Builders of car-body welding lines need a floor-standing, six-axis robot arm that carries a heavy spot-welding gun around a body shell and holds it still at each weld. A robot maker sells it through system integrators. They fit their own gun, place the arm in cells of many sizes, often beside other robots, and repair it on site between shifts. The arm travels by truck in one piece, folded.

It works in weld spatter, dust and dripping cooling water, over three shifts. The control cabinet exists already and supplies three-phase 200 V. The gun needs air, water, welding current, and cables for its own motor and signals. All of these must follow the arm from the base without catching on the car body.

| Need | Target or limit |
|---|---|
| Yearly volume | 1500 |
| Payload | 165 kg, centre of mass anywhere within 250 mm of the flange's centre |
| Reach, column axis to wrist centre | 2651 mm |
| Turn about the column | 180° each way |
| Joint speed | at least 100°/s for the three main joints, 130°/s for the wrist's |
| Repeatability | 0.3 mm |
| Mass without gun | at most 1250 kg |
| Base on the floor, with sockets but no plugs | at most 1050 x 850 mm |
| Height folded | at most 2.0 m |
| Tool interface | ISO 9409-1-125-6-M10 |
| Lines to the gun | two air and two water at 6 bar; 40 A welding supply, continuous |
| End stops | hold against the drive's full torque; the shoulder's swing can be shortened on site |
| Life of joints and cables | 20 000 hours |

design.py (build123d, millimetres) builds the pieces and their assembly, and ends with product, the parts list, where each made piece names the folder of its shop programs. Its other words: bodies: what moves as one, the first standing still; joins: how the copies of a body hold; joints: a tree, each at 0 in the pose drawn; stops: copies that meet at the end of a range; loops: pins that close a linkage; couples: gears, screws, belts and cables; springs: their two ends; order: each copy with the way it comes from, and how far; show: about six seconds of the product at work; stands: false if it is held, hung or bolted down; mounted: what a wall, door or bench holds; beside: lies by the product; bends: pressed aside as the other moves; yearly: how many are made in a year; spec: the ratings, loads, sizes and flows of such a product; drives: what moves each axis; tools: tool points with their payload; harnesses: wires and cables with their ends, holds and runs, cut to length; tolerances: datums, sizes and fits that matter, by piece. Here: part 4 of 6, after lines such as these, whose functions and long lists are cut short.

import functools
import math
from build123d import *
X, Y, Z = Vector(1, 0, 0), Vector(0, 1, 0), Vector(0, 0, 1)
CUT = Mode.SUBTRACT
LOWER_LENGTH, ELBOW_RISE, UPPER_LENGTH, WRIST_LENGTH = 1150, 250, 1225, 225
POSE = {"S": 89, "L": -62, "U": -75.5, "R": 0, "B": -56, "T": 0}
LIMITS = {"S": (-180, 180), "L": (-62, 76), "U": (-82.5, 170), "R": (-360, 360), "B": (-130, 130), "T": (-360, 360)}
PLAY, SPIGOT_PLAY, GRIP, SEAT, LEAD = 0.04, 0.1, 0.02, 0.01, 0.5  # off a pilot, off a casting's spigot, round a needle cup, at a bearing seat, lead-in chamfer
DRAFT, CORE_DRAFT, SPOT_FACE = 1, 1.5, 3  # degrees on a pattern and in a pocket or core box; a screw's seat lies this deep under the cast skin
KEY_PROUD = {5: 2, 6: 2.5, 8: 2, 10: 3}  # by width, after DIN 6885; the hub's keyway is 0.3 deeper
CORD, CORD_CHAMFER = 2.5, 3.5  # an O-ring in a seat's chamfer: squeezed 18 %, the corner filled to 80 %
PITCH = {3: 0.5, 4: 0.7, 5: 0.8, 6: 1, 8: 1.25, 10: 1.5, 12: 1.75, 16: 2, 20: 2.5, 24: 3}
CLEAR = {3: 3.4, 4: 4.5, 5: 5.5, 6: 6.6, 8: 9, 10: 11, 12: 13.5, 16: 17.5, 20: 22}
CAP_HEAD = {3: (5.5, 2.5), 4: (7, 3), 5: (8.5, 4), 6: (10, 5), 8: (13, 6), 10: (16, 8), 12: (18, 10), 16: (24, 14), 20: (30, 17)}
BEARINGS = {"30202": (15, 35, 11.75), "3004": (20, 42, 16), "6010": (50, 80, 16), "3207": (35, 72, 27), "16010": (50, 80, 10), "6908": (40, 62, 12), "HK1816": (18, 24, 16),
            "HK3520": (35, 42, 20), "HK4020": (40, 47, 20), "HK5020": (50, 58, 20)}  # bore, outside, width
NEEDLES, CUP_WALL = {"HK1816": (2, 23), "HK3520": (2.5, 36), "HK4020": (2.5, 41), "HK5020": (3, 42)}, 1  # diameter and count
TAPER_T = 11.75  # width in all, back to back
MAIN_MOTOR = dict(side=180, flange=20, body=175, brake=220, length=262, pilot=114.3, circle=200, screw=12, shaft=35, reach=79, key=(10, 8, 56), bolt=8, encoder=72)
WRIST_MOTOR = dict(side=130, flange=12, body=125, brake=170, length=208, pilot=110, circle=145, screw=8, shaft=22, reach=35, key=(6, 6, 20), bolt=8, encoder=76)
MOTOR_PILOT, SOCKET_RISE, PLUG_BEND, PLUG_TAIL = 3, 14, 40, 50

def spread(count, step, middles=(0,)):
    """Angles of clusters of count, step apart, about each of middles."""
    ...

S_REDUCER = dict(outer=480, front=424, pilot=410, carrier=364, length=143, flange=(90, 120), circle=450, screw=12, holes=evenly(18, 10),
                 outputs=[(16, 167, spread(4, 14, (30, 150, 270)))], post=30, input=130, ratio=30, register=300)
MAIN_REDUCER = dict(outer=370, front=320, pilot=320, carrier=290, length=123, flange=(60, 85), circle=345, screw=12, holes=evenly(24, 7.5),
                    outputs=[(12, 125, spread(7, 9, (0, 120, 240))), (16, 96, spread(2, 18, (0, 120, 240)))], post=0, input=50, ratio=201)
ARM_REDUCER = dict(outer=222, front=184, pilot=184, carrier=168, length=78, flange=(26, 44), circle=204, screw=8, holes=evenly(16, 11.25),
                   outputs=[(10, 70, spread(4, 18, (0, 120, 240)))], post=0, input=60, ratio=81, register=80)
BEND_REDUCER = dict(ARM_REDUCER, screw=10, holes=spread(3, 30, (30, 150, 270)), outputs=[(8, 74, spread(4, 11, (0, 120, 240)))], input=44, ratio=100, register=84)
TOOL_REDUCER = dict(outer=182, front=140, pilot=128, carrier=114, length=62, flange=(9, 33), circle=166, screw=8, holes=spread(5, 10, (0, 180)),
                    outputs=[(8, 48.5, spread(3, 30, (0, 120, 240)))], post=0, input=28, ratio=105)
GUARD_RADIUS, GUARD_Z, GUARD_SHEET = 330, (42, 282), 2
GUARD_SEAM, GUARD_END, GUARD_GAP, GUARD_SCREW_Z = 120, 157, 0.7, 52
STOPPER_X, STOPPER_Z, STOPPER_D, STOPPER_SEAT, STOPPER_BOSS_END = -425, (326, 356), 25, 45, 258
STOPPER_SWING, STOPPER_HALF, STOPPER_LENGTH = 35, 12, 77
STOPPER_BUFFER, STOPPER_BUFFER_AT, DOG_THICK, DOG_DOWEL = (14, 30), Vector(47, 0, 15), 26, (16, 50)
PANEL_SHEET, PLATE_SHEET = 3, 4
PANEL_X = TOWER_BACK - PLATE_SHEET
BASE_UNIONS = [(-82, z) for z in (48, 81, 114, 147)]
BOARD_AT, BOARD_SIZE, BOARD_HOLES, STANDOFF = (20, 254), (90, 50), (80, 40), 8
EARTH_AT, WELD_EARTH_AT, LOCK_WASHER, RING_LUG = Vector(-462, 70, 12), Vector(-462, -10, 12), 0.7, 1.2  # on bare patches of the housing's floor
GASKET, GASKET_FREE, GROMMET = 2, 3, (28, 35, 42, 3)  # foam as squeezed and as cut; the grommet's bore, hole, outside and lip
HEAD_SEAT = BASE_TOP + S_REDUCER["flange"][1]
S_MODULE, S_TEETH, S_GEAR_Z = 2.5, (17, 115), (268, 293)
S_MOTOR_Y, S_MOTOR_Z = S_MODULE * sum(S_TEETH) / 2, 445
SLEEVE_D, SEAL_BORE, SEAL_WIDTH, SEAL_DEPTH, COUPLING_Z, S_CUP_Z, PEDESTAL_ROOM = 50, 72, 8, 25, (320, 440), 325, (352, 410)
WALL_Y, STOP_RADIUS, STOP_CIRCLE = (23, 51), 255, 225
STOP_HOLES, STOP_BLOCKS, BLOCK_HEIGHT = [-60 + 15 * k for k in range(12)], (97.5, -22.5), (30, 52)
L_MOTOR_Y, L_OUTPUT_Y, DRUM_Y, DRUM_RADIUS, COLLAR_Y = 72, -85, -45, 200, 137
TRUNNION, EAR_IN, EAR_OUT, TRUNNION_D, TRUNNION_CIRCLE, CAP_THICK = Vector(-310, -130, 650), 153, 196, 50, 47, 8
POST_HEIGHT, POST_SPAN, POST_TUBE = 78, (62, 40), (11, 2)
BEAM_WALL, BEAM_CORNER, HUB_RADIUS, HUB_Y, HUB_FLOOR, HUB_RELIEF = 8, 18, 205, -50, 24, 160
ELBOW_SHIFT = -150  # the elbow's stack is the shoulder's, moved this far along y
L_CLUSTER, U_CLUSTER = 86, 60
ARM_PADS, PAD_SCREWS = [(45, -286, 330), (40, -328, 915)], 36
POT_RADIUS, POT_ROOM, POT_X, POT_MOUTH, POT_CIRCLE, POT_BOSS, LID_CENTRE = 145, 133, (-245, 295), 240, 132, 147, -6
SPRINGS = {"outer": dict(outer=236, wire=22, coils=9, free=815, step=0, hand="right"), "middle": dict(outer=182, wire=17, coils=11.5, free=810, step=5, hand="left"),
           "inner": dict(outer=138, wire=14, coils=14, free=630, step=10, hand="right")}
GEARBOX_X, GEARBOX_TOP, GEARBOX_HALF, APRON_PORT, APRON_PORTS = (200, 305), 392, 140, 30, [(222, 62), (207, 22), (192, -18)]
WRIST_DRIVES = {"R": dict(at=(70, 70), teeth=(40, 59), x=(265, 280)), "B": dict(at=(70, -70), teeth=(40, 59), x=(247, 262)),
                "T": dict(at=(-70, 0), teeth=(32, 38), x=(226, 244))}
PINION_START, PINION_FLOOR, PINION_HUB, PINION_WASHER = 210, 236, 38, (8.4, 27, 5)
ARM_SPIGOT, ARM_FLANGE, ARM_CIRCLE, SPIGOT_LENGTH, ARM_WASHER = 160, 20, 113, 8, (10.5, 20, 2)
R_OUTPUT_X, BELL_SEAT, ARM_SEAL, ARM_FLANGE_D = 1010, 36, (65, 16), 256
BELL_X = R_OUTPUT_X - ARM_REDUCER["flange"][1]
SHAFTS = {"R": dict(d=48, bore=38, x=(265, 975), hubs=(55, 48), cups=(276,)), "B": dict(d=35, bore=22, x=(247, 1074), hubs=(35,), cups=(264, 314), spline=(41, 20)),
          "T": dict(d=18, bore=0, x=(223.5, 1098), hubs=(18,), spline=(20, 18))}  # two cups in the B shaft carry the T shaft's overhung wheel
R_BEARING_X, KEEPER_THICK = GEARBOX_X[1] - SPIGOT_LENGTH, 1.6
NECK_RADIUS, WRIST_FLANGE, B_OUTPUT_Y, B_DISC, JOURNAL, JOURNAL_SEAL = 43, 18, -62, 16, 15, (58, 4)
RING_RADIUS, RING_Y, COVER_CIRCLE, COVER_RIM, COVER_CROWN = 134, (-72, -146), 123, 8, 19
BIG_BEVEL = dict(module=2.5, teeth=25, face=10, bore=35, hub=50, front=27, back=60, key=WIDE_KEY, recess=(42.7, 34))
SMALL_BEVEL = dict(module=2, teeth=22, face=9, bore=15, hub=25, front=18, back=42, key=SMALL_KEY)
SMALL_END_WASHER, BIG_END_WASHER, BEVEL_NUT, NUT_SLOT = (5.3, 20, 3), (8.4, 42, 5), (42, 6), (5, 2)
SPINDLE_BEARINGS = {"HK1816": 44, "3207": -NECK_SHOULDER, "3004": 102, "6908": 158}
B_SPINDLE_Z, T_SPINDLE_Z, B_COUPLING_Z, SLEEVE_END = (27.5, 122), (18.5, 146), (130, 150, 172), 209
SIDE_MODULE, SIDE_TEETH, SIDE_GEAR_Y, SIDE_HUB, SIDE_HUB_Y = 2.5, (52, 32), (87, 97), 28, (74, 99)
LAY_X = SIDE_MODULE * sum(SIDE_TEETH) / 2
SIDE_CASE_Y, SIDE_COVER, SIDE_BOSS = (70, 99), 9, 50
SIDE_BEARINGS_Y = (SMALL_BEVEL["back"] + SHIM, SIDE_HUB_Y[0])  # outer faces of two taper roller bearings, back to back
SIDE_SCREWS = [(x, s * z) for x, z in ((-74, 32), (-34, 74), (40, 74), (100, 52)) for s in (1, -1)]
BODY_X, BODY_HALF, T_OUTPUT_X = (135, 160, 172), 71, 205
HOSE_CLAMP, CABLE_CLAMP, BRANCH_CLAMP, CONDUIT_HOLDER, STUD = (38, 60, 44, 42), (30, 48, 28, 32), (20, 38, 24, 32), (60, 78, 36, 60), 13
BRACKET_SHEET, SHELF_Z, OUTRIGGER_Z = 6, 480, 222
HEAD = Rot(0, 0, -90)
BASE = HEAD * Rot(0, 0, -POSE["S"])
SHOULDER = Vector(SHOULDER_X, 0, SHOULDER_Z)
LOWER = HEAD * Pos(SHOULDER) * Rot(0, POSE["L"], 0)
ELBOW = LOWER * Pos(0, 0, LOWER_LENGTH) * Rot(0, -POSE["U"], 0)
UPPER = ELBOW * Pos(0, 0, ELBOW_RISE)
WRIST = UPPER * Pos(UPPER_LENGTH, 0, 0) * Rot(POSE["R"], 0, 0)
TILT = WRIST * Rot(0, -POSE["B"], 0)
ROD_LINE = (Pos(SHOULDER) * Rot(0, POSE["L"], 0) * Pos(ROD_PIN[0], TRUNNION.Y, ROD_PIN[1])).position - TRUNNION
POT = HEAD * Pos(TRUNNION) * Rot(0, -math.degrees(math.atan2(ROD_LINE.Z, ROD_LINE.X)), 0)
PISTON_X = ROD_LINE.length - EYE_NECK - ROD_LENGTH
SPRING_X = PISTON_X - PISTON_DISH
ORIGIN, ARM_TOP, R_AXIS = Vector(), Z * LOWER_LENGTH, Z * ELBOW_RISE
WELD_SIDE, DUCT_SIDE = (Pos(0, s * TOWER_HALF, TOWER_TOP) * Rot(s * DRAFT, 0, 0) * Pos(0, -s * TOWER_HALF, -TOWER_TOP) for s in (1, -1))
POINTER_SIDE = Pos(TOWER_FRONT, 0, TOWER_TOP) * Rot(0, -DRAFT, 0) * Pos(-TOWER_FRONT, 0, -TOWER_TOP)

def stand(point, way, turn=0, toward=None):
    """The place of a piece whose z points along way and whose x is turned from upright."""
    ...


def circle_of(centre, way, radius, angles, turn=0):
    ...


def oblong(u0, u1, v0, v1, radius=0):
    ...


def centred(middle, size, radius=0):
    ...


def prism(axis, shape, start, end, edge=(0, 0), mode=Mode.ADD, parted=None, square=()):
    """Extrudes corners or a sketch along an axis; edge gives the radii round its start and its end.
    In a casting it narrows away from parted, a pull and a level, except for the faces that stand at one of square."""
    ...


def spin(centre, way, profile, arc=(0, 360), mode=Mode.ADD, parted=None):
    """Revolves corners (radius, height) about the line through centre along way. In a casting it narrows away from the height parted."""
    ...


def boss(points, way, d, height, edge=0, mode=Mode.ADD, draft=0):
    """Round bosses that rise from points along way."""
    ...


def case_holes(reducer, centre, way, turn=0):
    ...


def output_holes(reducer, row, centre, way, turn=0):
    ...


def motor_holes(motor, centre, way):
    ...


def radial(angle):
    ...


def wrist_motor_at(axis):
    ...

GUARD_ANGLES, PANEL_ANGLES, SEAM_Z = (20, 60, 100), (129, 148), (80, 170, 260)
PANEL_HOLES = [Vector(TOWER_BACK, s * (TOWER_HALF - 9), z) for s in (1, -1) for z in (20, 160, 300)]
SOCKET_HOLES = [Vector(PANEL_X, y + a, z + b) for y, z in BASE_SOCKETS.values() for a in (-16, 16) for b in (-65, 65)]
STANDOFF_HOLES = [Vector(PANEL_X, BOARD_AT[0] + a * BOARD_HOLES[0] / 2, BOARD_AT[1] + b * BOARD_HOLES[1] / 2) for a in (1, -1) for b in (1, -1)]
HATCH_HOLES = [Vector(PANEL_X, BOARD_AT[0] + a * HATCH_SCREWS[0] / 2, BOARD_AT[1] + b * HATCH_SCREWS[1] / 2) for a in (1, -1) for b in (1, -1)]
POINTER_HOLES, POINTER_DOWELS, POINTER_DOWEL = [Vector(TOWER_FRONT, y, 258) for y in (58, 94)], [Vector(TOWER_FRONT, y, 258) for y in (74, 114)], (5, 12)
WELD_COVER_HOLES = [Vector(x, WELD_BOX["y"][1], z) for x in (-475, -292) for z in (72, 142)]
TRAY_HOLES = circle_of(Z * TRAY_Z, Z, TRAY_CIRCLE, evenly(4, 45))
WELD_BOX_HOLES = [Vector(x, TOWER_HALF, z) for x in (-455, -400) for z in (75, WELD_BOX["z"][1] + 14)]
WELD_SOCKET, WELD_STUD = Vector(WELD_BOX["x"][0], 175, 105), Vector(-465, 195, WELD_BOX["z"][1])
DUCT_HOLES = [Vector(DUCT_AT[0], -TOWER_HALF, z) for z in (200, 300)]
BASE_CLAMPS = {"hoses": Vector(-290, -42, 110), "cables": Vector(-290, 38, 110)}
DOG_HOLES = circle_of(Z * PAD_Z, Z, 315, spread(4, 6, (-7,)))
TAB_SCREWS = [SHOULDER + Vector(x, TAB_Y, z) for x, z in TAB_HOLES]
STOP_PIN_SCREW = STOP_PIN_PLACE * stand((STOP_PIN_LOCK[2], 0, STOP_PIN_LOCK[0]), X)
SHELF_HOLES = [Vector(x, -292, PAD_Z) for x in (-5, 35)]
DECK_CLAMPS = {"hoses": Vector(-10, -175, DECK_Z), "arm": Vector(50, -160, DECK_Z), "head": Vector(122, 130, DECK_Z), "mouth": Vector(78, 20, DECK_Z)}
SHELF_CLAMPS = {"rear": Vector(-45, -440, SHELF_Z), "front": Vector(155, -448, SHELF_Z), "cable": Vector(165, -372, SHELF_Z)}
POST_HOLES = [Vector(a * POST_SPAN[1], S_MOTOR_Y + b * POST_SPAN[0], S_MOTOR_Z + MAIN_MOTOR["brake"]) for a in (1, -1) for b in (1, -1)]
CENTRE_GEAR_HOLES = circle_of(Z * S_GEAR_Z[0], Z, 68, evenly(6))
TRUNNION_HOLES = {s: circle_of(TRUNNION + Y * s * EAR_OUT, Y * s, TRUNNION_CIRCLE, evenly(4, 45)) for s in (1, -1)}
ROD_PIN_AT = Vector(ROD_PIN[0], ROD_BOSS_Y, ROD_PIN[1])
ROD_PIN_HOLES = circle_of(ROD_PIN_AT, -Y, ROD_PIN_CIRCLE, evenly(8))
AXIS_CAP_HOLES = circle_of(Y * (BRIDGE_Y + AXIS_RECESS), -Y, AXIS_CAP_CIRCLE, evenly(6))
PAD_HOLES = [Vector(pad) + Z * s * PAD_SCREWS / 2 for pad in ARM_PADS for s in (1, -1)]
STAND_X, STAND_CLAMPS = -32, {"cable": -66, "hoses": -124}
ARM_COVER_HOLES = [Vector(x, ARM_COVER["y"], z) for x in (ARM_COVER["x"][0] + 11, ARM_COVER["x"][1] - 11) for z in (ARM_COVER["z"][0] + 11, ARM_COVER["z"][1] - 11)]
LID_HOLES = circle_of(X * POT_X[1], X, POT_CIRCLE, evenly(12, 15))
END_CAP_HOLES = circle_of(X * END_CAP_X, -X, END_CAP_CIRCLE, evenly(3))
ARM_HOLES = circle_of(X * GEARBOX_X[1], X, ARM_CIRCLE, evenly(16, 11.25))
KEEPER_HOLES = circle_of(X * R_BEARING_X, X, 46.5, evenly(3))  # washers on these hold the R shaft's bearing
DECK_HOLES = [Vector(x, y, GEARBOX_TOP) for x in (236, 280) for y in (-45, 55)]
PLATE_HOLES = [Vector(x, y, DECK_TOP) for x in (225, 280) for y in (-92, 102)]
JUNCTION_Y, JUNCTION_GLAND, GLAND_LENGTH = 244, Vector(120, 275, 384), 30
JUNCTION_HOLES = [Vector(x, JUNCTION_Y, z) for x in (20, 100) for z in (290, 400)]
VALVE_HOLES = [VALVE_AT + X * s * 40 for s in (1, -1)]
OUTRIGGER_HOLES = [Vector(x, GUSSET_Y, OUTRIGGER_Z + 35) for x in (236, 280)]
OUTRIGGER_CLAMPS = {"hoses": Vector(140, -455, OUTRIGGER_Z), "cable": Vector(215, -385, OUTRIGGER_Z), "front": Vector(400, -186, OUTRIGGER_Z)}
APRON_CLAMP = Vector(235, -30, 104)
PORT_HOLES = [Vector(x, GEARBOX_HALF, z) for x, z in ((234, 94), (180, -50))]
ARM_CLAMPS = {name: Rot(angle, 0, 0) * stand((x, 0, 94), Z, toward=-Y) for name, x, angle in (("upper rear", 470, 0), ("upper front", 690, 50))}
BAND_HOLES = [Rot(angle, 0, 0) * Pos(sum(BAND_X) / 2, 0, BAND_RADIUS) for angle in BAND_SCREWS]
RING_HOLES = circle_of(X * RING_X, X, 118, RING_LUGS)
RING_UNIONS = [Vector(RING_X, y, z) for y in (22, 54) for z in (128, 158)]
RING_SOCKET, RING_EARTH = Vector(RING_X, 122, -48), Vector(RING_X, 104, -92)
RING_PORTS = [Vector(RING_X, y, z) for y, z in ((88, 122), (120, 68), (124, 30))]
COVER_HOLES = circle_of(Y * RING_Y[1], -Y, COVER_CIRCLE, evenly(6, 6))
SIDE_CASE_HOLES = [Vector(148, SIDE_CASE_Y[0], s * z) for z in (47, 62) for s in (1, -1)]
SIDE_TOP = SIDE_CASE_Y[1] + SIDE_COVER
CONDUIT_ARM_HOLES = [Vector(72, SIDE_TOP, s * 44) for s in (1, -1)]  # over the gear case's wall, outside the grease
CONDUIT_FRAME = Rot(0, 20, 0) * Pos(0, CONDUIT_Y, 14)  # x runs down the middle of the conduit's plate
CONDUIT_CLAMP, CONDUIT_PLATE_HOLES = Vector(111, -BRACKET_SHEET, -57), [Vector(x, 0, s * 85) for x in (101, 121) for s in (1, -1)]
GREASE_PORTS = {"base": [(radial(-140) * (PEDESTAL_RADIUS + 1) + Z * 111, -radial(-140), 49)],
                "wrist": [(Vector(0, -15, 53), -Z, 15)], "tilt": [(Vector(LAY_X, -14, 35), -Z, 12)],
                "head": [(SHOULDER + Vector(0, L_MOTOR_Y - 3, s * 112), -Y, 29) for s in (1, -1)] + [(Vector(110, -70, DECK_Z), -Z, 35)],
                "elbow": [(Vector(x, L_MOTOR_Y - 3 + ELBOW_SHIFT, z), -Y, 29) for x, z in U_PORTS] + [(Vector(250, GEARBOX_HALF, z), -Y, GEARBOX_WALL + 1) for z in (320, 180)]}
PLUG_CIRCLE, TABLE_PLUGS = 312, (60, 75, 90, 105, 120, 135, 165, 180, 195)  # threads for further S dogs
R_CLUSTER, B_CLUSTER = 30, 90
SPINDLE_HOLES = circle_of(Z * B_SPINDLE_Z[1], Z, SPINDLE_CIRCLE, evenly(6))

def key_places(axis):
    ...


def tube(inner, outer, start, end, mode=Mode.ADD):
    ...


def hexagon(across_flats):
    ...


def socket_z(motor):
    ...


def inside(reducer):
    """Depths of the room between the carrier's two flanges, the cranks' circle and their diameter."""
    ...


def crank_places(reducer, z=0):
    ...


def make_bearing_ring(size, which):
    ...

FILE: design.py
def make_lip_seal(inner, outer, width):
    """Drawn as fitted; free, its rim is 0.3 over the seat and its lip 1.5 under the shaft"""
    with BuildPart() as seal:
        spin(ORIGIN, Z, [(inner / 2 + 1.5, 0), (outer / 2, 0), (outer / 2, width), (outer / 2 - 2, width), (outer / 2 - 2, 2), (inner / 2 + 3.5, 2),
                         (inner / 2 + 3, width - 1), (inner / 2, width - 2), (inner / 2, width - 3)])
    return seal.part


def make_slim_lip_seal(inner, outer, width):
    """A springless lip, drawn as fitted"""
    with BuildPart() as seal:
        spin(ORIGIN, Z, [(inner / 2 + 1, 0), (outer / 2, 0), (outer / 2, width), (outer / 2 - 1.2, width), (outer / 2 - 1.2, 1.2), (inner / 2 + 1.8, 1.2),
                         (inner / 2 + 1, width - 0.5), (inner / 2, width - 0.5), (inner / 2, width - 1.5)])
    return seal.part


def make_key(key):
    width, height, length = key
    with BuildPart() as piece:
        with BuildSketch():
            SlotOverall(length, width)
        extrude(amount=height)
        chamfer(piece.edges().filter_by(Plane.XY), 0.3)
    return piece.part


@functools.cache
def make_screw(d, length):
    head, socket = CAP_HEAD[d]
    with BuildPart() as screw:
        spin(ORIGIN, Z, [(0, -length), (d / 2, -length, -min(0.12 * d, 0.6)), (d / 2, 0), (head / 2, 0), (head / 2, d, -d / 10), (0, d)])
        prism(Z, hexagon(socket), 0.45 * d, d, mode=CUT)
    return screw.part


def make_set_screw(d, length):
    with BuildPart() as screw:
        spin(ORIGIN, Z, [(0, -length), (d / 2, -length, -0.6), (d / 2, 0), (0, 0)])
        prism(Z, hexagon(d / 2), -0.39 * length, 0, mode=CUT)
    return screw.part


def make_o_ring(seat):
    """Lies in the corner between a pilot, its flange at z = 0 and the seat's chamfer."""
    inset = CORD_CHAMFER * (1 - math.sqrt(0.5))
    with BuildPart() as ring:
        with Locations(Z * inset):
            Torus(seat / 2 + inset, CORD / 2)
    return ring.part


def make_nut(d, across_flats, height):
    with BuildPart() as nut:
        prism(Z, hexagon(across_flats), 0, height)
        tube(0, d, 0, height, CUT)
    return nut.part


def make_screw_plug(d, head, length):
    with BuildPart() as plug:
        spin(ORIGIN, Z, [(0, -length), (d / 2, -length, -LEAD), (d / 2, 0), (head / 2, 0), (head / 2, 3, -1), (0, 3)])
        prism(Z, centred((0, 0), (head, 3)), 1, 3, mode=CUT)
    return plug.part


def make_clamp(hole, outer, width, height):
    """A rubber-lined clamp on an M8 stud; the bundle runs along x. It opens in two halves, drawn as one"""
    with BuildPart() as clamp:
        spin(Z * height, X, [(hole / 2 + 3, -width / 2), (outer / 2, -width / 2, 1.5), (outer / 2, 6 - width / 2), (outer / 2 - 2, 6 - width / 2), (outer / 2 - 2, width / 2 - 6),
                             (outer / 2, width / 2 - 6), (outer / 2, width / 2, 1.5), (hole / 2 + 3, width / 2), (hole / 2, width / 4), (hole / 2, -width / 4)])
        prism(Z, oblong(-8, 8, -12, 12, 3), 0, height - hole / 2 - 2)
        tube(0, 8, -STUD, 0)
    return clamp.part


def make_bulkhead_socket():
    with BuildPart() as socket:
        prism(Z, oblong(-70, 70, -21.5, 21.5, 3), 0, 4)
        prism(Z, oblong(-60, 60, -21.5, 21.5, 4), 4, 28)
        prism(Z, oblong(-54.5, 54.5, -16.5, 16.5, 2), -12, 0)
        prism(Z, oblong(-55.5, 55.5, -17, 17, 2), 18, 28, mode=CUT)
        for s in (1, -1):
            prism(Z, oblong(-45, 45, s * 23.5 - 2, s * 23.5 + 2, 1), 8, 36)  # locking levers
        boss([(a, b, 0) for a in (-65, 65) for b in (-16, 16)], Z, CLEAR[4], 4, mode=CUT)
    return socket.part


def make_panel_fitting(thread, across_flats, body, front, back, hole=0):
    """A bulkhead union or round socket that sits on a plate at z = 0, with a nut behind."""
    with BuildPart() as fitting:
        prism(Z, hexagon(across_flats), 0, 5)
        boss([Z * 5], Z, body, front - 5, edge=1.5)
        tube(0, thread, -back, 0)
        if hole:
            tube(0, hole, 8, front, CUT)
            tube(0, hole - 4, -back, front, CUT)
    return fitting.part


def make_grommet():
    hole, seat, outer, lip = GROMMET
    with BuildPart() as grommet:
        spin(ORIGIN, Z, [(hole / 2, -lip, 2), (outer / 2, -lip, 2), (outer / 2, 0), (seat / 2, 0), (seat / 2, PANEL_SHEET), (outer / 2, PANEL_SHEET), (outer / 2, PANEL_SHEET + lip, 2),
                         (hole / 2, PANEL_SHEET + lip, 2)])
    return grommet.part


def make_standoff():
    with BuildPart() as standoff:
        prism(Z, hexagon(5.5), 0, STANDOFF)
        tube(0, 3, -4, 0)
        tube(0, 3, 1.5, STANDOFF, CUT)
    return standoff.part


def make_junction_box():
    with BuildPart() as box:
        prism(Y, oblong(-110, 120, 245, 450, 8), JUNCTION_Y, JUNCTION_Y + 70)
        prism(Y, oblong(-113, 123, 242, 453, 10), JUNCTION_Y + 70, JUNCTION_Y + 86, edge=(0, 3))
        prism(Y, oblong(-107, 117, 248, 447, 6), JUNCTION_Y + 6, JUNCTION_Y + 83, mode=CUT)
        boss(JUNCTION_HOLES, Y, 6, 6, mode=CUT)
        prism(X, [(JUNCTION_GLAND.Y + u, JUNCTION_GLAND.Z + v) for u, v in hexagon(30)], JUNCTION_GLAND.X, JUNCTION_GLAND.X + 14)
        boss([JUNCTION_GLAND], X, 28, GLAND_LENGTH, edge=5)
    return box.part


def make_valve_unit():
    with BuildPart() as valve:
        prism(Z, oblong(-55, 55, -40, 40, 4), 0, 18)
        prism(Z, oblong(-35, 35, -24, 24, 6), 18, 62)
        prism(Z, oblong(-24, 24, -20, 20, 5), 66, 112, edge=(2, 3))
        tube(0, 18, 60, 122)
        with BuildLine(Plane.YZ) as bypass:
            FilletPolyline((-34, 18), (-34, 170), (30, 170), (30, 100), radius=30)
        with BuildSketch(Plane(bypass.line @ 0, z_dir=Z)):
            Circle(6)
        sweep(path=bypass.line)
        prism(Z, oblong(-11, 11, 18, 41, 3), 84, 106)
        for x in (-20, 20):
            prism(Y, [(x + u, 40 + v) for u, v in hexagon(24)], -58, 58)
        boss([(s * 40, 0, 0) for s in (1, -1)], Z, 8, 14, mode=CUT)
    return valve.part


# ---------------------------------------------------------------- places

FRAMES = {"base": BASE, "head": HEAD, "lower arm": LOWER, "balancer": POT, "elbow": ELBOW, "wrist": WRIST, "tilt": TILT, "flange": TILT}


def at(frame, *point):
    return [round(v, 3) for v in (frame * Pos(Vector(*point))).position]


def way(frame, *direction):
    return [round(v, 6) for v in (frame * Pos(Vector(*direction).normalized())).position - frame.position]


def seated(d, key, z):
    return stand((d / 2 + KEY_PROUD[key[0]] - key[1], 0, z), X)


def meshed(turn, toward, teeth, mate_teeth):
    """How far a gear is turned so that its teeth lie in the gaps of its mate."""
    return toward + 180 + ((toward - turn) * mate_teeth + 180) / teeth


def pinion_turn(axis):
    y, z = WRIST_DRIVES[axis]["at"]
    return meshed(0, math.degrees(math.atan2(-y, z)), *WRIST_DRIVES[axis]["teeth"])


S_PINION_TURN = meshed(0, 90, *S_TEETH)
CROSS_TURN = 180 / SMALL_BEVEL["teeth"]
LAY_TURN = meshed(CROSS_TURN + POSE["B"], 90, *SIDE_TEETH[::-1])
# Link, middle of the flange, way of the shaft, way of the sockets, way of the power cable, turn of the rotor
MOTORS = {"S": (HEAD, Vector(0, S_MOTOR_Y, S_MOTOR_Z), -Z, Y, Vector(0.6, 0, -0.8), -S_PINION_TURN),
          "L": (HEAD, SHOULDER + Y * L_MOTOR_Y, -Y, -Z, Vector(-0.8, 0.6, 0), 0),
          "U": (ELBOW, Y * (L_MOTOR_Y + ELBOW_SHIFT), -Y, -Z, Y, 0),
          "R": (ELBOW, wrist_motor_at("R"), X, Y, Vector(0.6, 0, -0.8), pinion_turn("R")),
          "B": (ELBOW, wrist_motor_at("B"), X, Y, Vector(-0.28, 0, -0.96), pinion_turn("B")),
          "T": (ELBOW, wrist_motor_at("T"), X, Z, Vector(-0.92, 0.39, 0), pinion_turn("T"))}
MOTOR_SIZE = {axis: MAIN_MOTOR if axis in "SLU" else WRIST_MOTOR for axis in MOTORS}
STATOR = {axis: link * stand(point, shaft, toward=socket) for axis, (link, point, shaft, socket, _, _) in MOTORS.items()}
ROTOR = {axis: link * stand(point, shaft, turn) for axis, (link, point, shaft, _, _, turn) in MOTORS.items()}
PLUG = {axis: link * stand(point + shaft * socket_z(MOTOR_SIZE[axis]) + socket * (MOTOR_SIZE[axis]["side"] / 2 + SOCKET_RISE), socket, toward=cable)
        for axis, (link, point, shaft, socket, cable, _) in MOTORS.items()}
PINION = {axis: ROTOR[axis] * Pos(0, 0, -GEARBOX_X[0]) for axis in WRIST_DRIVES}
S_PINION = HEAD * stand(Y * S_MOTOR_Y, Z, S_PINION_TURN)
SHAFT = UPPER * stand(ORIGIN, X)
B_BEVEL = WRIST * stand(ORIGIN, -Y, 180 / BIG_BEVEL["teeth"])
CROSS = WRIST * stand(ORIGIN, Y, CROSS_TURN)
LAY = TILT * stand(X * LAY_X, Y, LAY_TURN)
T_BEVEL = TILT * stand(X * LAY_X, X, CROSS_TURN - LAY_TURN)
REDUCERS = {"S": S_REDUCER, "L": MAIN_REDUCER, "U": MAIN_REDUCER, "R": ARM_REDUCER, "B": BEND_REDUCER, "T": TOOL_REDUCER}
CASE = {"S": BASE * stand(Z * HEAD_SEAT, Z), "L": HEAD * stand(SHOULDER + Y * L_OUTPUT_Y, -Y), "U": ELBOW * stand(Y * (L_OUTPUT_Y + ELBOW_SHIFT), -Y),
        "R": UPPER * stand(X * R_OUTPUT_X, X), "B": TILT * stand(Y * B_OUTPUT_Y, Y), "T": TILT * stand(X * T_OUTPUT_X, X)}
CARRIER = {"S": HEAD * stand(Z * HEAD_SEAT, Z), "L": LOWER * stand(Y * L_OUTPUT_Y, -Y, -L_CLUSTER), "U": LOWER * stand(ARM_TOP + Y * (L_OUTPUT_Y + ELBOW_SHIFT), -Y, -U_CLUSTER),
           "R": WRIST * stand(X * (R_OUTPUT_X - UPPER_LENGTH), X, R_CLUSTER), "B": WRIST * stand(Y * B_OUTPUT_Y, Y, B_CLUSTER), "T": CASE["T"]}
ROD, SPRING_SEATS = POT * stand(X * PISTON_X, X), {name: POT * stand(X * (SPRING_X + size["step"]), X) for name, size in SPRINGS.items()}
NECK, STOPPER = WRIST * stand(ORIGIN, -X), BASE * Pos(STOPPER_X, 0, STOPPER_Z[0] + 0.1)
EYE = POT * stand(X * ROD_LINE.length, Y, toward=X)
THRUSTS = {"T": [SHAFT * stand(Z * x, out) for x, out in zip(WRIST_DRIVES["T"]["x"], (-Z, Z))], "B": [SHAFT * Pos(0, 0, WRIST_DRIVES["B"]["x"][1])]}
UNIONS = [BASE * stand((PANEL_X, *place), -X) for place in BASE_UNIONS] + [UPPER * stand(point + X * BRACKET_SHEET, X) for point in RING_UNIONS]
USER_SOCKETS = [ELBOW * stand((x, GEARBOX_HALF + PANEL_SHEET, z), Y) for x, z in APRON_PORTS]
GUN_SOCKETS = [UPPER * stand(point + X * BRACKET_SHEET, X) for point in RING_PORTS]
BOX, DUCT, POINTER = BASE * WELD_SIDE, BASE * DUCT_SIDE, BASE * POINTER_SIDE
LOOSE = HEAD * stand((384, 25, 0), radial(-17), toward=radial(73))
# Where a ring lug lies on bare metal; z is its stud and x the way its wire leaves. The last is the stud in the weld box
EARTHS = {"earth": BASE * Pos(EARTH_AT), "frame earth": BASE * Pos(WELD_EARTH_AT), "ring earth": UPPER * stand(RING_EARTH, -X, toward=Y), "box earth": BOX * stand(WELD_STUD - Z * PANEL_SHEET, -Z)}
EARTH_TOPS = [place * Pos(0, 0, LOCK_WASHER + RING_LUG) for place in EARTHS.values()]
WELDING_SOCKETS = [BOX * stand(WELD_SOCKET, -X), UPPER * stand(RING_SOCKET + X * BRACKET_SHEET, X)]
BOARD = BASE * stand((PANEL_X + STANDOFF, *BOARD_AT), X, toward=Y)
STANDS = [LOWER * Pos(pad) for pad in ARM_PADS]
NIPPLES = [HEAD * stand(TRUNNION + Y * s * (EAR_OUT + CAP_THICK + 8), Y * s) for s in (1, -1)] + [LOWER * stand(ROD_PIN_AT - Y * CAP_THICK, -Y)]
BLOCKS = [HEAD * Pos(SHOULDER + Y * WALL_Y[0]) * Rot(0, angle, 0) for angle in STOP_BLOCKS]


def behind(places, walls):
    """Places of the nuts that hold fittings or studs in walls of these thicknesses."""
    return [place * stand(Z * -wall, -Z) for place, wall in zip(places, walls)]


def shaft_keys(size):
    return [SHAFT * seated(d, key, x) for a in SHAFTS for d, (key, x) in zip(SHAFTS[a]["hubs"], key_places(a)) if key == size]


def main_bearings(axes):
    return [CARRIER[a] * Pos(0, 0, -depth) for a in axes for depth in (8, inside(REDUCERS[a])[1])]


def discs(axes):
    return [CARRIER[a] * Pos(0, 0, -depth) for a in axes for depth in (inside(REDUCERS[a])[0], sum(inside(REDUCERS[a])[:2]) / 2)]


def cranks(axes):
    return [CARRIER[a] * Pos(point) for a in axes for point in crank_places(REDUCERS[a])]


# Each bearing: its place, the body of its inner ring or needle cage, and that of its outer ring
BEARING_PLACES = {
    "30202": [(shaft * stand(Z * y + inward * TAPER_T, -inward), inner, outer) for shaft, inner, outer in ((CROSS, "cross shaft", "wrist"), (LAY, "lay shaft", "tilt")) for y, inward in zip(SIDE_BEARINGS_Y, (Z, -Z))],
    "6010": [(SHAFT * Pos(0, 0, R_BEARING_X), "R shaft", "elbow")],
    **{size: [(NECK * Pos(0, 0, SPINDLE_BEARINGS[size]), *bodies)] for size, *bodies in (("3207", "B shaft", "wrist"), ("6908", "B shaft", "wrist"), ("3004", "T shaft", "B shaft"))},
    "16010": [(CROSS * Pos(0, 0, SIDE_CASE_Y[0] + JOURNAL - BEARINGS["16010"][2]), "wrist", "tilt")],
    "HK5020": [(S_PINION * Pos(0, 0, S_CUP_Z), "head", "head")],
    "HK1816": [(place, "B shaft", "B shaft") for place in [SHAFT * Pos(0, 0, z) for z in SHAFTS["B"]["cups"]] + [NECK * Pos(0, 0, SPINDLE_BEARINGS["HK1816"])]],
    "HK3520": [(SHAFT * Pos(0, 0, z), "R shaft", "R shaft") for z in SHAFTS["R"]["cups"]],
    "HK4020": [(POT * stand(Y * s * (POT_BOSS - 1), Y * -s), "balancer", "balancer") for s in (1, -1)] + [(POT * stand((ROD_LINE.length, s * 4, 0), Y * s), "rod", "rod") for s in (1, -1)]}

# Each clamp: its body, kind and place; the bundle runs along the place's x
CLAMPS = {"base hoses": ("base", HOSE_CLAMP, BASE * stand(BASE_CLAMPS["hoses"], -Z)), "base cables": ("base", CABLE_CLAMP, BASE * stand(BASE_CLAMPS["cables"], -Z)),
          "deck hoses": ("head", HOSE_CLAMP, HEAD * stand(DECK_CLAMPS["hoses"], Z, toward=-Y)),
          "shelf rear": ("head", HOSE_CLAMP, HEAD * stand(SHELF_CLAMPS["rear"], Z)), "shelf front": ("head", HOSE_CLAMP, HEAD * stand(SHELF_CLAMPS["front"], Z)),
          **{f"arm hoses {k + 1}": ("lower arm", HOSE_CLAMP, place * stand((STAND_X, STAND_CLAMPS["hoses"], 0), -X)) for k, place in enumerate(STANDS)},
          "elbow hoses": ("elbow", HOSE_CLAMP, ELBOW * stand(OUTRIGGER_CLAMPS["hoses"], -Z, toward=Y)), "elbow front": ("elbow", HOSE_CLAMP, ELBOW * stand(OUTRIGGER_CLAMPS["front"], -Z)),
          **{name: ("elbow", HOSE_CLAMP, UPPER * place) for name, place in ARM_CLAMPS.items()},
          "deck arm": ("head", CABLE_CLAMP, HEAD * stand(DECK_CLAMPS["arm"], Z, toward=-Y)), "deck head": ("head", BRANCH_CLAMP, HEAD * stand(DECK_CLAMPS["head"], Z, toward=Y)),
          "deck mouth": ("head", BRANCH_CLAMP, HEAD * stand(DECK_CLAMPS["mouth"], Z, toward=radial(25))),  # lifts the S and L cables off the tube's rim
          "shelf cable": ("head", CABLE_CLAMP, HEAD * stand(SHELF_CLAMPS["cable"], Z)),
          **{f"arm cable {k + 1}": ("lower arm", CABLE_CLAMP, place * stand((STAND_X, STAND_CLAMPS["cable"], 0), -X)) for k, place in enumerate(STANDS)},
          "elbow cable": ("elbow", CABLE_CLAMP, ELBOW * stand(OUTRIGGER_CLAMPS["cable"], -Z, toward=Y)), "apron": ("elbow", CABLE_CLAMP, ELBOW * stand(APRON_CLAMP, -Z, toward=Y)),
          "conduit": ("tilt", CONDUIT_HOLDER, TILT * CONDUIT_FRAME * stand(CONDUIT_CLAMP, -Y, toward=X))}
CLAMP_NAMES = {HOSE_CLAMP: "Hose clamp", CABLE_CLAMP: "Cable clamp", BRANCH_CLAMP: "Branch clamp", CONDUIT_HOLDER: "Conduit holder"}
# Clamps whose stud takes a nut behind a wall of this thickness
CLAMP_NUTS = {name: BRACKET_SHEET for name in CLAMPS if name.split()[0] in ("shelf", "arm", "elbow")}


def heads(frame, points, up, rise=0):
    """Places of screws whose heads look along up and bear rise above the points."""
    return [frame * stand(Vector(point) + up * rise, up) for point in points]


def carrier_heads(axis, row, rise):
    return heads(CARRIER[axis], output_holes(REDUCERS[axis], row, ORIGIN, Z), Z, rise)


def motor_heads(axis):
    return heads(STATOR[axis], motor_holes(MOTOR_SIZE[axis], ORIGIN, Z), -Z, MOTOR_SIZE[axis]["flange"])


SEAMS = [BASE * Rot(0, 0, angle) for angle in (0, GUARD_SEAM, -GUARD_SEAM)]
# Socket cap screws: thread, length, body, places
# All are class 12.9 and, like the nuts, go in with threadlocker; those of the reducers have conical washers
SCREWS = {
    "S case": (12, 50, "base", heads(CASE["S"], case_holes(S_REDUCER, ORIGIN, Z), Z, -S_REDUCER["flange"][0])),
    "S carrier": (16, 150, "head", heads(CARRIER["S"], output_holes(S_REDUCER, 0, ORIGIN, Z), -Z, S_REDUCER["length"] - 17)),
    "centre gear": (8, 22, "S input", heads(HEAD, CENTRE_GEAR_HOLES, Z, 12)),
    "S pinion": (8, 100, "S rotor", heads(S_PINION, [Z * S_GEAR_Z[0]], -Z, -12)),
    **{f"{a} motor": (12, 40, "elbow" if a == "U" else "head", motor_heads(a)) for a in "SLU"},
    **{f"{a} case": (12, 50, body, heads(CASE[a], case_holes(MAIN_REDUCER, ORIGIN, Z), Z, -MAIN_REDUCER["flange"][0])) for a, body in (("L", "head"), ("U", "elbow"))},
    **{f"{a} carrier outer": (12, 50, "lower arm", carrier_heads(a, 0, HUB_FLOOR)) for a in "LU"},
    **{f"{a} carrier inner": (16, 50, "lower arm", carrier_heads(a, 1, HUB_FLOOR)) for a in "LU"},
    **{f"{a} motor": (8, 25, "elbow", motor_heads(a)) for a in "RBT"},
    **{f"{a} pinion": (8, 22, f"{a} rotor", heads(PINION[a], [Z * PINION_FLOOR], Z, PINION_WASHER[2])) for a in "RBT"},
    "keepers": (6, 12, "elbow", heads(UPPER, KEEPER_HOLES, -X, KEEPER_THICK)),
    "upper arm": (10, 35, "elbow", heads(UPPER, ARM_HOLES, X, ARM_FLANGE)),
    "R case": (8, 35, "elbow", heads(CASE["R"], case_holes(ARM_REDUCER, ORIGIN, Z), Z, -ARM_REDUCER["flange"][0])),
    "R carrier": (10, 35, "wrist", carrier_heads("R", 0, WRIST_FLANGE)),
    "B case": (10, 30, "tilt", heads(TILT, case_holes(BEND_REDUCER, Y * RING_Y[0], Y), Y)),
    "B carrier": (8, 35, "wrist", carrier_heads("B", 0, B_DISC)),
    "T case": (8, 30, "tilt", heads(TILT, case_holes(TOOL_REDUCER, X * BODY_X[1], X), -X)),
    "flange": (8, 25, "flange", carrier_heads("T", 0, WRIST_LENGTH - T_OUTPUT_X - 9)),
    "round cover": (6, 20, "tilt", heads(TILT, COVER_HOLES, -Y, COVER_RIM)),
    "gear case": (8, 35, "tilt", heads(TILT, SIDE_CASE_HOLES, Y, 20)),
    "gear cover": (6, 20, "tilt", heads(TILT, [(x, SIDE_TOP - SPOT_FACE, z) for x, z in SIDE_SCREWS], Y)),
    "stop blocks": (20, 55, "head", heads(HEAD, circle_of(SHOULDER + Y * WALL_Y[1], Y, STOP_CIRCLE, spread(2, 15, STOP_BLOCKS)), Y)),
    "tab": (5, 12, "head", heads(HEAD, TAB_SCREWS, Y)),
    "near trunnion": (6, 20, "head", heads(HEAD, TRUNNION_HOLES[1], Y, CAP_THICK)),
    "far trunnion": (6, 20, "head", heads(HEAD, TRUNNION_HOLES[-1], -Y, CAP_THICK)),
    "rod pin": (10, 25, "lower arm", heads(LOWER, ROD_PIN_HOLES, -Y, CAP_THICK)),
    "axis cap": (8, 16, "lower arm", heads(LOWER, AXIS_CAP_HOLES, -Y, 4)),
    "balancer lid": (10, 30, "balancer", heads(POT, LID_HOLES, X, 12)),
    "end cap": (6, 12, "balancer", heads(POT, END_CAP_HOLES, -X, PLATE_SHEET)),
    "stopper": (8, 100, "base", heads(BASE, [(STOPPER_X, 0, STOPPER_Z[1])], Z, 6)),
    "dog": (12, 50, "head", heads(HEAD, DOG_HOLES, Z, DOG_THICK)),
    "pointer": (6, 12, "base", heads(POINTER, POINTER_HOLES, X, PANEL_SHEET)),
    "tray": (6, 12, "base", heads(BASE, TRAY_HOLES, -Z, GUARD_SHEET)),
    "motor guard": (6, 90, "head", heads(HEAD, POST_HOLES, Z, POST_HEIGHT + PANEL_SHEET)),
    "connector plate": (6, 12, "base", heads(BASE, PANEL_HOLES, -X, PLATE_SHEET)),
    "sockets": (4, 8, "base", heads(BASE, SOCKET_HOLES, -X, 4)),

    "board": (3, 6, "base", heads(BASE, STANDOFF_HOLES, X, STANDOFF + 1.6)),
    "hatch": (4, 8, "base", heads(BASE, HATCH_HOLES, -X, PLATE_SHEET)),
    "weld cover": (4, 8, "base", heads(BOX, WELD_COVER_HOLES, Y, GASKET + GUARD_SHEET)),
    "weld box": (6, 12, "base", heads(BOX, WELD_BOX_HOLES, Y, PANEL_SHEET)),
    "duct": (6, 12, "base", heads(DUCT, DUCT_HOLES, -Y, GUARD_SHEET + 0.15)),
    "drum": (6, 12, "base", [BASE * stand(radial(s * a) * (GUARD_RADIUS + GUARD_SHEET) + Z * GUARD_SCREW_Z, radial(s * a)) for s in (1, -1) for a in GUARD_ANGLES + PANEL_ANGLES]),
    **{f"seam {k + 1}": (6, 10, "base", heads(seam, [(GUARD_RADIUS, 0, z) for z in SEAM_Z], X, 2 * GUARD_SHEET)) for k, seam in enumerate(SEAMS)},
    "shelf": (8, 20, "head", heads(HEAD, SHELF_HOLES, Z, BRACKET_SHEET)),
    "stands": (8, 20, "lower arm", heads(LOWER, PAD_HOLES, -Y, BRACKET_SHEET)),
    "arm cover": (6, 12, "lower arm", heads(LOWER, ARM_COVER_HOLES, -Y, PANEL_SHEET)),
    "outrigger": (8, 20, "elbow", heads(ELBOW, OUTRIGGER_HOLES, -Y, BRACKET_SHEET)),
    "riser": (8, 16, "elbow", heads(ELBOW, DECK_HOLES, Z, PLATE_SHEET)),
    "deck": (8, 16, "elbow", heads(ELBOW, PLATE_HOLES, Z)),
    "valve": (8, 16, "elbow", heads(ELBOW, VALVE_HOLES, -Z, PLATE_SHEET)),
    "junction box": (6, 10, "elbow", heads(ELBOW, JUNCTION_HOLES, -Y, PLATE_SHEET)),
    "port plate": (5, 12, "elbow", heads(ELBOW, PORT_HOLES, Y, PANEL_SHEET)),
    "hose ring": (6, 16, "elbow", heads(UPPER, RING_HOLES, X, BRACKET_SHEET)),
    "band": (6, 12, "elbow", [UPPER * place * Pos(0, 0, GUARD_SHEET) for place in BAND_HOLES]),
    "conduit arm": (8, 30, "tilt", heads(TILT, CONDUIT_ARM_HOLES, Y, BRACKET_SHEET)),
    "conduit plate": (6, 10, "tilt", heads(TILT * CONDUIT_FRAME, CONDUIT_PLATE_HOLES, Y, PLATE_SHEET)),
    "B coupling": (4, 16, "B shaft", heads(NECK, SPINDLE_HOLES, Z, B_COUPLING_Z[0] - B_SPINDLE_Z[1])),
    "B input": (8, 20, "B input", heads(B_BEVEL, [Z * BIG_BEVEL["recess"][1]], -Z, BIG_END_WASHER[2])),
    **{body: (5, 12, body, heads(place, [Z * SMALL_BEVEL["front"]], -Z, SMALL_END_WASHER[2])) for body, place in (("T shaft", NECK), ("T input", T_BEVEL))}}
GREASE_PLUGS = [(body, FRAMES[body] * stand(point, -into)) for body, ports in GREASE_PORTS.items() for point, into, _ in ports]
GREASE_PLUGS += [("tilt", TILT * stand(Y * (RING_Y[1] - COVER_CROWN - 1), -Y)), ("tilt", TILT * stand((30, SIDE_TOP, 0), Y))]


def each(places, shape):
    return [place * shape for place in places]


def screws(d, length):
    return each([place for row in SCREWS.values() if row[:2] == (d, length) for place in row[3]], make_screw(d, length))


def rings(size, which):
    return each([place * Pos(0, 0, BEARINGS[size][2] / 2 if size in NEEDLES else 0) for place, _, _ in BEARING_PLACES[size]], make_bearing_ring(size, which))


def clamps(kind):
    return each([place for _, its_kind, place in CLAMPS.values() if its_kind == kind], make_clamp(*kind))


# ---------------------------------------------------------------- product


def made(folder, material, finish, **more):
    return {"folder": folder, "material": material, "finish": finish, **more}


def bought(name, material, finish, grams, **more):
    return {"bought": name, "material": material, "finish": finish, "grams": grams, **more}


def threads(points, into, d, depth, male=False, pitch=None):
    return [{"male": male, "d": d, "pitch": pitch or PITCH[d], "from": list(Vector(p)), "to": list(Vector(p) + into * depth)} for p in points]


def fine_thread(d, pitch, start, end):
    return threads([Z * start], Z, d, end - start, True, pitch)


def carrier_threads(unit):
    return [thread for row, (d, _, _) in enumerate(unit["outputs"]) for thread in threads(output_holes(unit, row, ORIGIN, Z), -Z, d, inside(unit)[0] - 1)]


def case_threads(unit):
    return threads(case_holes(unit, Z * -unit["flange"][0], Z), -Z, unit["screw"], unit["flange"][1] - unit["flange"][0])


def copies(name, *numbers):
    return [f"{name}-{k}" for k in numbers or (1,)]


def one(*names):
    return [f"{name}-1" for name in names]


def screw_names(*groups):
    names, count = {}, {}
    for group, (d, length, _, places) in SCREWS.items():
        first = count.get((d, length), 0)
        count[d, length] = first + len(places)
        names[group] = copies(f"Screw M{d}x{length}", *range(first + 1, count[d, length] + 1))
    return [name for group in groups for name in names[group]]


def motor(axis, *parts):
    size, axes = ("Main", "SLU") if axis in "SLU" else ("Wrist", "RBT")
    return [f"{size} motor {part}-{axes.index(axis) + 1}" for part in parts or ("stator", "rotor", "brake", "encoder")]


def reducer(axis, *parts):
    size, k = ("Main", "LU".index(axis)) if axis in "LU" else (axis, 0)
    count = {"case": 1, "carrier": 1, "input": 1, "main bearing": 2, "disc": 2, "crank": 3}
    return [f"{size} reducer {part}-{k * count[part] + j + 1}" for part in parts or count for j in range(count[part])]


def output(axis):
    return reducer(axis, "carrier", "main bearing", "disc", "crank")


def plug(axis):
    return f"Power plug-{list(MOTORS).index(axis) + 1}"


def housing(axis):
    return motor(axis, "stator", "brake", "encoder") + [plug(axis)]


def bearing(size, k=1):
    return [f"Bearing {size} inner-{k}", f"Bearing {size} outer-{k}"]


def clamp(name):
    kind = CLAMPS[name][1]
    return f"{CLAMP_NAMES[kind]}-{[n for n in CLAMPS if CLAMPS[n][1] == kind].index(name) + 1}"


def clamp_nut(name):
    return f"Nut M8-{list(CLAMP_NUTS).index(name) + 1}"


SPRING_NEST = one("Inner spring", "Middle spring", "Outer spring")
DECK_NUTS = [f"Nut M8-{len(CLAMP_NUTS) + k + 1}" for k in range(len(PLATE_HOLES))]
ARM_WASHERS = copies("Arm washer", *range(1, len(ARM_HOLES) + 1))
GUN_PORTS = copies("Gun socket", 1, 2) + one("Gun motor socket")
BODIES = {
    "base": one("Base"),
    "stopper": one("Stopper", "Stopper buffer"),
    "head": one("Turning head", "Cable tube", "Tube liner", "S dog", "Stop block", "Rear stop block", "Motor guard", "Hose shelf", "Main O-ring") + output("S") + reducer("L", "case") + housing("S") + housing("L")
    + copies("Dog dowel", 1, 2) + copies("Hexagon plug", 1, 2) + copies("Grease nipple", 1, 2)
    + copies("Guard post", 1, 2, 3, 4) + copies("Trunnion pin", 1, 2) + copies("Motor lip seal", 1, 2) + copies("Table plug", *range(1, len(TABLE_PLUGS) + 1)),
    "lower arm": one("Lower arm", "Rod pin", "Axis cap", "Arm cover", "Stop pin", "Stop pin screw") + output("L") + output("U") + copies("Hose stand", 1, 2) + copies("Grease nipple", 3),
    "balancer": one("Balancer case", "Balancer lid", "Rod bush", "Rod wiper", "End cap") + SPRING_NEST,
    "rod": one("Balancer rod", "Piston", "Piston nut", "Rod eye", "Eye screw"),
    "elbow": one("Elbow casing", "Upper arm", "Shaft lip seal", "Outrigger", "Deck riser", "Valve deck", "Valve unit", "Junction box", "Port plate", "Hose ring", "Chafe band")
    + reducer("U", "case") + reducer("R", "case") + [name for axis in "URBT" for name in housing(axis)] + copies("Motor lip seal", 3)
    + copies("User socket", 1, 2, 3) + copies("Hose union", 5, 6, 7, 8) + copies("Welding socket", 2) + copies("Panel nut", *range(5, 15)) + copies("Socket nut", 2)
    + copies("Gun socket", 1, 2) + ["Gun motor socket-1", "Earth screw-3", "Earth lock washer-3"]
    + copies("Keeper washer", 1, 2, 3) + ["Main O-ring-2", "Arm O-ring-1"] + DECK_NUTS + ARM_WASHERS + copies("U buffer", 1, 2),
    "wrist": one("Wrist base", "Neck sleeve", "Wave washer") + output("R") + output("B"),
    "tilt": one("Wrist body", "Round cover", "Gear case", "Journal seal", "Gear cover", "Conduit arm", "Conduit plate", "Conduit bar") + reducer("B", "case") + reducer("T", "case"),
    "flange": one("Tool flange") + output("T"),
    "S rotor": motor("S", "rotor") + one("S pinion", "S coupling", "Pinion key"),
    "S input": reducer("S", "input") + one("Centre gear"),
    **{f"{a} rotor": motor(a, "rotor") + reducer(a, "input") for a in "LU"},
    **{f"{a} rotor": motor(a, "rotor") + one(f"{a} pinion") + copies("Pinion washer", k + 1) for k, a in enumerate("RBT")},
    "R shaft": one("R shaft", "R wheel", "Wheel key", "Long key", "Circlip 50") + reducer("R", "input"),
    "B shaft": one("B spindle", "B coupling", "Bearing shim", "Large bevel", "Large shim", "Wide key", "Bevel nut", "B shaft", "B wheel", "Large thrust washer") + copies("Wheel key", 2),
    "B input": reducer("B", "input") + ["Large mating bevel-1", "Large shim-2", "Wide key-2", "Large end washer-1"],
    "T shaft": one("T spindle", "Spindle nut", "Small bevel", "Small key", "Small end washer", "T shaft", "T wheel", "T wheel key") + copies("Bevel shim", 4) + copies("Thrust washer", 1, 2),
    "cross shaft": one("Cross shaft", "Side wheel", "Bevel shim", "Gear spacer", "Small mating bevel", "Cross shaft nut") + copies("Small key", 2, 3),
    "lay shaft": ["Cross shaft-2", "Side pinion-1", "Bevel shim-2", "Gear spacer-2", "Small bevel-2", "Cross shaft nut-2"] + copies("Small key", 4, 5),
    "T input": reducer("T", "input") + ["Small mating bevel-2", "Bevel shim-3", "Small key-6", "Small end washer-2"]}
for group, (_, _, body, _) in SCREWS.items():
    BODIES[body] += screw_names(group)
for size, places in BEARING_PLACES.items():
    for k, (_, *bodies) in enumerate(places):
        for body, ring in zip(bodies, bearing(size, k + 1)):
            BODIES[body].append(ring)
for name, (body, _, _) in CLAMPS.items():
    BODIES[body] += [clamp(name)] + ([clamp_nut(name)] if name in CLAMP_NUTS else [])
for k, (body, _) in enumerate(GREASE_PLUGS):
    BODIES[body] += copies("Grease plug", k + 1)


def hinge(name, on, moves, frame, point=ORIGIN, axis=Z, **more):
    if name in LIMITS:
        more["range"] = [limit - POSE[name] for limit in LIMITS[name]]
    return {"name": name, "type": "hinge", "on": on, "moves": moves, "at": at(frame, point), "axis": way(frame, axis), **more}


JOINTS = [
    hinge("S", "base", "head", HEAD, Z * HEAD_SEAT),
    hinge("L", "head", "lower arm", LOWER, Y * DRUM_Y, Y),
    hinge("U", "lower arm", "elbow", ELBOW, Y * (DRUM_Y + ELBOW_SHIFT), -Y),
    hinge("R", "elbow", "wrist", UPPER, X * BELL_X, X),
    hinge("B", "wrist", "tilt", WRIST, ORIGIN, -Y),
    hinge("T", "tilt", "flange", TILT, X * BODY_X[2], X),
    hinge("stopper", "base", "stopper", BASE, (STOPPER_X, 0, STOPPER_Z[0]), range=[-STOPPER_SWING, STOPPER_SWING], holds_by="load"),  # the S dog pushes it over, and it stays there
    hinge("trunnions", "head", "balancer", POT, ORIGIN, Y),
    {"name": "balancer stroke", "type": "slide", "on": "balancer", "moves": "rod", "at": at(POT, X * POT_X[1]), "axis": way(POT, X), "range": [-170, 25]},  # the rod pin's circle sets it
    hinge("S input", "head", "S input", CARRIER["S"]),
    *[hinge(f"{a} rotor", "head" if a in "SL" else "elbow", f"{a} rotor", ROTOR[a]) for a in MOTORS],
    hinge("R shaft", "elbow", "R shaft", SHAFT, Z * GEARBOX_X[1]),
    hinge("B shaft", "wrist", "B shaft", WRIST, X * -BIG_BEVEL["back"], X),
    hinge("B input", "wrist", "B input", CARRIER["B"]),
    hinge("T shaft", "wrist", "T shaft", WRIST, X * -SMALL_BEVEL["back"], X),
    hinge("cross shaft", "wrist", "cross shaft", CROSS, Z * SIDE_BEARINGS_Y[0]),
    hinge("lay shaft", "tilt", "lay shaft", LAY, Z * SIDE_BEARINGS_Y[0]),
    hinge("T input", "tilt", "T input", CARRIER["T"])]


def geared(follows, drive, ratio, *between):
    return {"follows": follows, "drive": drive, "ratio": ratio, "between": list(between)}


def reduced(follows, axis, sign):
    return dict(geared(follows, axis, sign * REDUCERS[axis]["ratio"], *reducer(axis, "input", "case" if axis == "B" else "carrier")), unit=True)


def first_stage(axis):
    return WRIST_DRIVES[axis]["teeth"][1] / WRIST_DRIVES[axis]["teeth"][0]


# The B and T trains pass through the axes before them: both motors also turn with R, and the T motor with B. Each couple names its own axis only
COUPLES = [
    reduced("S input", "S", 1), geared("S rotor", "S input", S_TEETH[1] / S_TEETH[0], "S pinion-1", "Centre gear-1"),
    reduced("L rotor", "L", -1), reduced("U rotor", "U", -1), reduced("R shaft", "R", 1),
    reduced("B input", "B", -1), geared("B shaft", "B input", -1, "Large bevel-1", "Large mating bevel-1"),
    reduced("T input", "T", 1), geared("lay shaft", "T input", -1, "Small bevel-2", "Small mating bevel-2"),
    geared("cross shaft", "lay shaft", -SIDE_TEETH[1] / SIDE_TEETH[0], "Side wheel-1", "Side pinion-1"),
    geared("T shaft", "cross shaft", 1, "Small bevel-1", "Small mating bevel-1"),
    *[geared(f"{a} rotor", f"{a} shaft", -first_stage(a), f"{a} pinion-1", f"{a} wheel-1") for a in "RBT"]]
RATIOS = {"S": S_TEETH[1] / S_TEETH[0], "L": 1, "U": 1, "R": first_stage("R"), "B": first_stage("B"), "T": first_stage("T") * SIDE_TEETH[1] / SIDE_TEETH[0]}
SPEEDS, EFFICIENCY = {"S": 110, "L": 110, "U": 110, "R": 175, "B": 145, "T": 240}, 0.8


def drive(axis):
    """Rated and peak torque of the motor, through the gearing."""
    rated, peak = (round(torque * RATIOS[axis] * REDUCERS[axis]["ratio"] * EFFICIENCY) for torque in ((28.4, 71) if axis in "SLU" else (11.5, 28.7)))
    # The T motor turns with R as well as with B
    return {"joint": axis, "by": motor(axis, "stator", "rotor"), "rated": rated, "peak": peak, "speed": SPEEDS[axis], "brake": True, **{"B": {"with": "R"}, "T": {"with": "B"}}.get(axis, {})}


PRESSED = [("Cable tube-1", "Turning head-1"), ("Tube liner-1", "Cable tube-1"), ("Rod bush-1", "Balancer lid-1"), ("Rod wiper-1", "Balancer lid-1"), ("S pinion-1", "S coupling-1"),
           ("Motor lip seal-1", "Turning head-1"), ("Motor lip seal-2", "Turning head-1"), ("Motor lip seal-3", "Elbow casing-1"),
           ("Tube lip seal-1", "Base-1"), ("Shaft lip seal-1", "Upper arm-1"), ("Journal seal-1", "Gear case-1"),
           ("Stopper buffer-1", "Stopper-1"), *[(dowel, seat) for dowel in copies("Dog dowel", 1, 2) for seat in one("Turning head", "S dog")],
           *[(dowel, seat) for dowel in copies("Pointer dowel", 1, 2) for seat in one("Base", "S pointer")],
           *[(f"{a} wheel-1", f"{a} shaft-1") for a in "RBT"],
           *[(ring, seat) for size, *seats in (("6010", "R shaft-1", "Upper arm-1"), ("3207", "B spindle-1"), ("3004", "T spindle-1"), ("6908", "B coupling-1"),
                                               ("16010", "Wrist base-1", "Gear case-1")) for ring, seat in zip(bearing(size), seats)],
           *[(bearing(size, k)[1], seat) for size, cups, seat in (("30202", (1, 2), "Wrist base-1"), ("30202", (3, 4), "Gear case-1"), ("HK3520", (1,), "R shaft-1"),
                                                                  ("HK1816", (1, 2), "B shaft-1"), ("HK1816", (3,), "B spindle-1"), ("HK4020", (1, 2), "Balancer case-1"),
                                                                  ("HK4020", (3, 4), "Rod eye-1"), ("HK5020", (1,), "Turning head-1")) for k in cups]]
WELDED = [("Weld box", "Weld box back"), *[(wall, plate) for wall in ("Weld box", "Weld box back") for plate in ("Weld box lid", "Weld box floor")],
          ("Hose duct", "Duct rim"), ("Hose cover", "Cover strap"), ("Conduit arm", "Conduit bar")]


# ---------------------------------------------------------------- order of assembly


def put(names, frame=None, side=Z, travel=60):
    step = {"put": [names] if isinstance(names, str) else names}
    return dict(step, **{"from": way(frame, side), "travel": travel}) if frame else step


def led(names, frame, *moves):
    """Brought in along several straight moves, listed from its place outward."""
    return dict(put(names), path=[[round(v * Vector(move).length, 3) for v in way(frame, move)] for move in moves])


def tighten(*groups):
    return [put(screw_names(group), SCREWS[group][3][0], Z, SCREWS[group][1] + 2) for group in groups]


def sidled(name, place, lift, sideways):
    """Brought in from the side, then pushed home along its own axis."""
    return dict(put(name), path=[[round(v * lift, 3) for v in way(place, Z)], [round(v, 3) for v in sideways]])


def tighten_from_outside(group, distance, sunk=0):
    _, length, _, places = SCREWS[group]
    middle = sum((place.position for place in places), Vector()) / len(places)
    return [sidled(name, place, length + 2 + sunk, (place.position - middle).normalized() * distance) for name, place in zip(screw_names(group), places)]


def rolled_in(names, place, hand, travel):
    """Brought in along a spiral bevel's axis; it turns as the teeth slide into mesh."""
    return dict(led(names, place, Z * 10, Z * travel), lead=hand * 300, at=at(place, ORIGIN))


def aside(name, *steps):
    return {"group": name, "steps": list(steps)}


def fit_motor(axis):
    return [put(f"@{axis} motor" if axis in "SRBT" else motor(axis), STATOR[axis], -Z, 320), put(screw_names(f"{axis} motor"), STATOR[axis], -Z, 420)]


def fit_clamps(*names):
    return [step for name in names for step in [put(clamp(name), CLAMPS[name][2], Z, STUD + 2)] + ([put(clamp_nut(name), CLAMPS[name][2], -Z, STUD)] if name in CLAMP_NUTS else [])]


# Faces between castings, reducers, motors and covers get liquid sealant, and the baths are filled before they are plugged
ORDER = [
    put("Base-1"), put("Tube lip seal-1", BASE, Z, 60), put("S O-ring-1", BASE), put(copies("Earth lock washer", 1, 2), BASE, Z, 14), put(copies("Earth screw", 1, 2), BASE, Z, 14),
    *fit_clamps("base hoses", "base cables"), put(copies("Pointer dowel", 1, 2), POINTER, X, 14), put("S pointer-1", POINTER, X), *tighten("pointer"),
    aside("cable tube", put("Cable tube-1"), put("Tube liner-1", HEAD, Z, 260)),
    aside("S reducer", put(reducer("S")), put("Centre gear-1", HEAD), *tighten("centre gear")),
    aside("head", put("Turning head-1"), put("@cable tube", HEAD, -Z, 100), put("@S reducer", HEAD, -Z, 220), *tighten("S carrier", "tab")),
    put("@head", HEAD, Z, 300), *tighten_from_outside("S case", 130),
    *[led(f"Table plug-{k + 1}", HEAD, Z * 12, radial(angle) * 36, Z * 70, radial(angle) * 200) for k, angle in enumerate(TABLE_PLUGS)],
    led(clamp("deck mouth"), HEAD, Z * (STUD + 2), Y * -400), *fit_clamps("deck hoses", "deck arm", "deck head"),
    put(bearing("HK5020"), HEAD, Z, 130), put("Motor lip seal-1", HEAD), put(copies("Hexagon plug", 1, 2), HEAD, Z, 16),
    led("S dog-1", HEAD, Z * 2, X * 150), led(copies("Dog dowel", 1, 2), HEAD, Z * 52, X * 250), led(screw_names("dog"), HEAD, Z * 52, X * 250),
    aside("S pinion", put("S pinion-1"), put("Pinion key-1", S_PINION, X, 12), put("S coupling-1", HEAD)),
    aside("S motor", put(motor("S")), put("@S pinion", HEAD, -Z, 90), *tighten("S pinion")), *fit_motor("S"),
    put("Motor lip seal-2", HEAD, Y, 100), put("Main O-ring-1", HEAD, -Y), put(reducer("L"), HEAD, -Y, 160), *tighten("L case"), *fit_motor("L"),
    *[led(name, place, Y * -1, Z * 120) for name, place in zip(one("Stop block", "Rear stop block"), BLOCKS)], *tighten("stop blocks"),
    aside("lower arm", put("Lower arm-1"), put("Stop pin-1", LOWER, Y, 90), put("Stop pin screw-1", LOWER * STOP_PIN_SCREW, Z, 20)),
    put("@lower arm", HEAD, -Y, 100), *tighten("L carrier outer", "L carrier inner"), put("Axis cap-1", HEAD, -Y), *tighten("axis cap"),
    # The springs are closed in a press. A fork between lid and eye holds them while the rod pin goes in or out
    aside("lid", put("Balancer lid-1"), put("Rod bush-1", POT, -X, 90), put("Rod wiper-1", POT, X, 20)),
    aside("eye", put("Rod eye-1"), put(bearing("HK4020", 3), POT, Y), put(bearing("HK4020", 4), POT, -Y)),
    aside("balancer", put("Balancer rod-1"), put("Piston-1", POT, -X), put("Piston nut-1", POT, -X), put(SPRING_NEST, POT, X, 500),
          put("@lid", POT, X, 330), put("@eye", POT, X), put("Eye screw-1", EYE, Y, 12), put("Balancer case-1", POT, -X, 330), *tighten("balancer lid"),
          put(bearing("HK4020", 1), POT, Y), put(bearing("HK4020", 2), POT, -Y), put("End cap-1", POT, -X), *tighten("end cap")),
    put("@balancer", POT, -X, 700), put("Trunnion pin-1", HEAD, Y, 80), put("Trunnion pin-2", HEAD, -Y, 80), put("Rod pin-1", HEAD, -Y, 190),
    *tighten("near trunnion", "far trunnion", "rod pin"), *[put(f"Grease nipple-{k + 1}", place, Z, 8) for k, place in enumerate(NIPPLES)],
    # The wrist is built on the bench with its two spindles, so that all three bevel pairs are shimmed there
    *[aside(name, put(f"Cross shaft-{k}"), put(f"Small key-{2 * k}", place, X, 10), put(bevel, place, Z, 100), put(f"Bevel shim-{k}", place, Z, 80),
            put(bearing("30202", 2 * k - 1), place, Z, 80), put(f"Gear spacer-{k}", place))
      for k, name, place, bevel in ((1, "cross shaft", CROSS, "Small mating bevel-1"), (2, "lay shaft", LAY, "Small bevel-2"))],
    aside("T spindle", put("T spindle-1"), put(bearing("3004"), NECK, -Z, 110), put("Spindle nut-1", NECK, -Z, 100)),
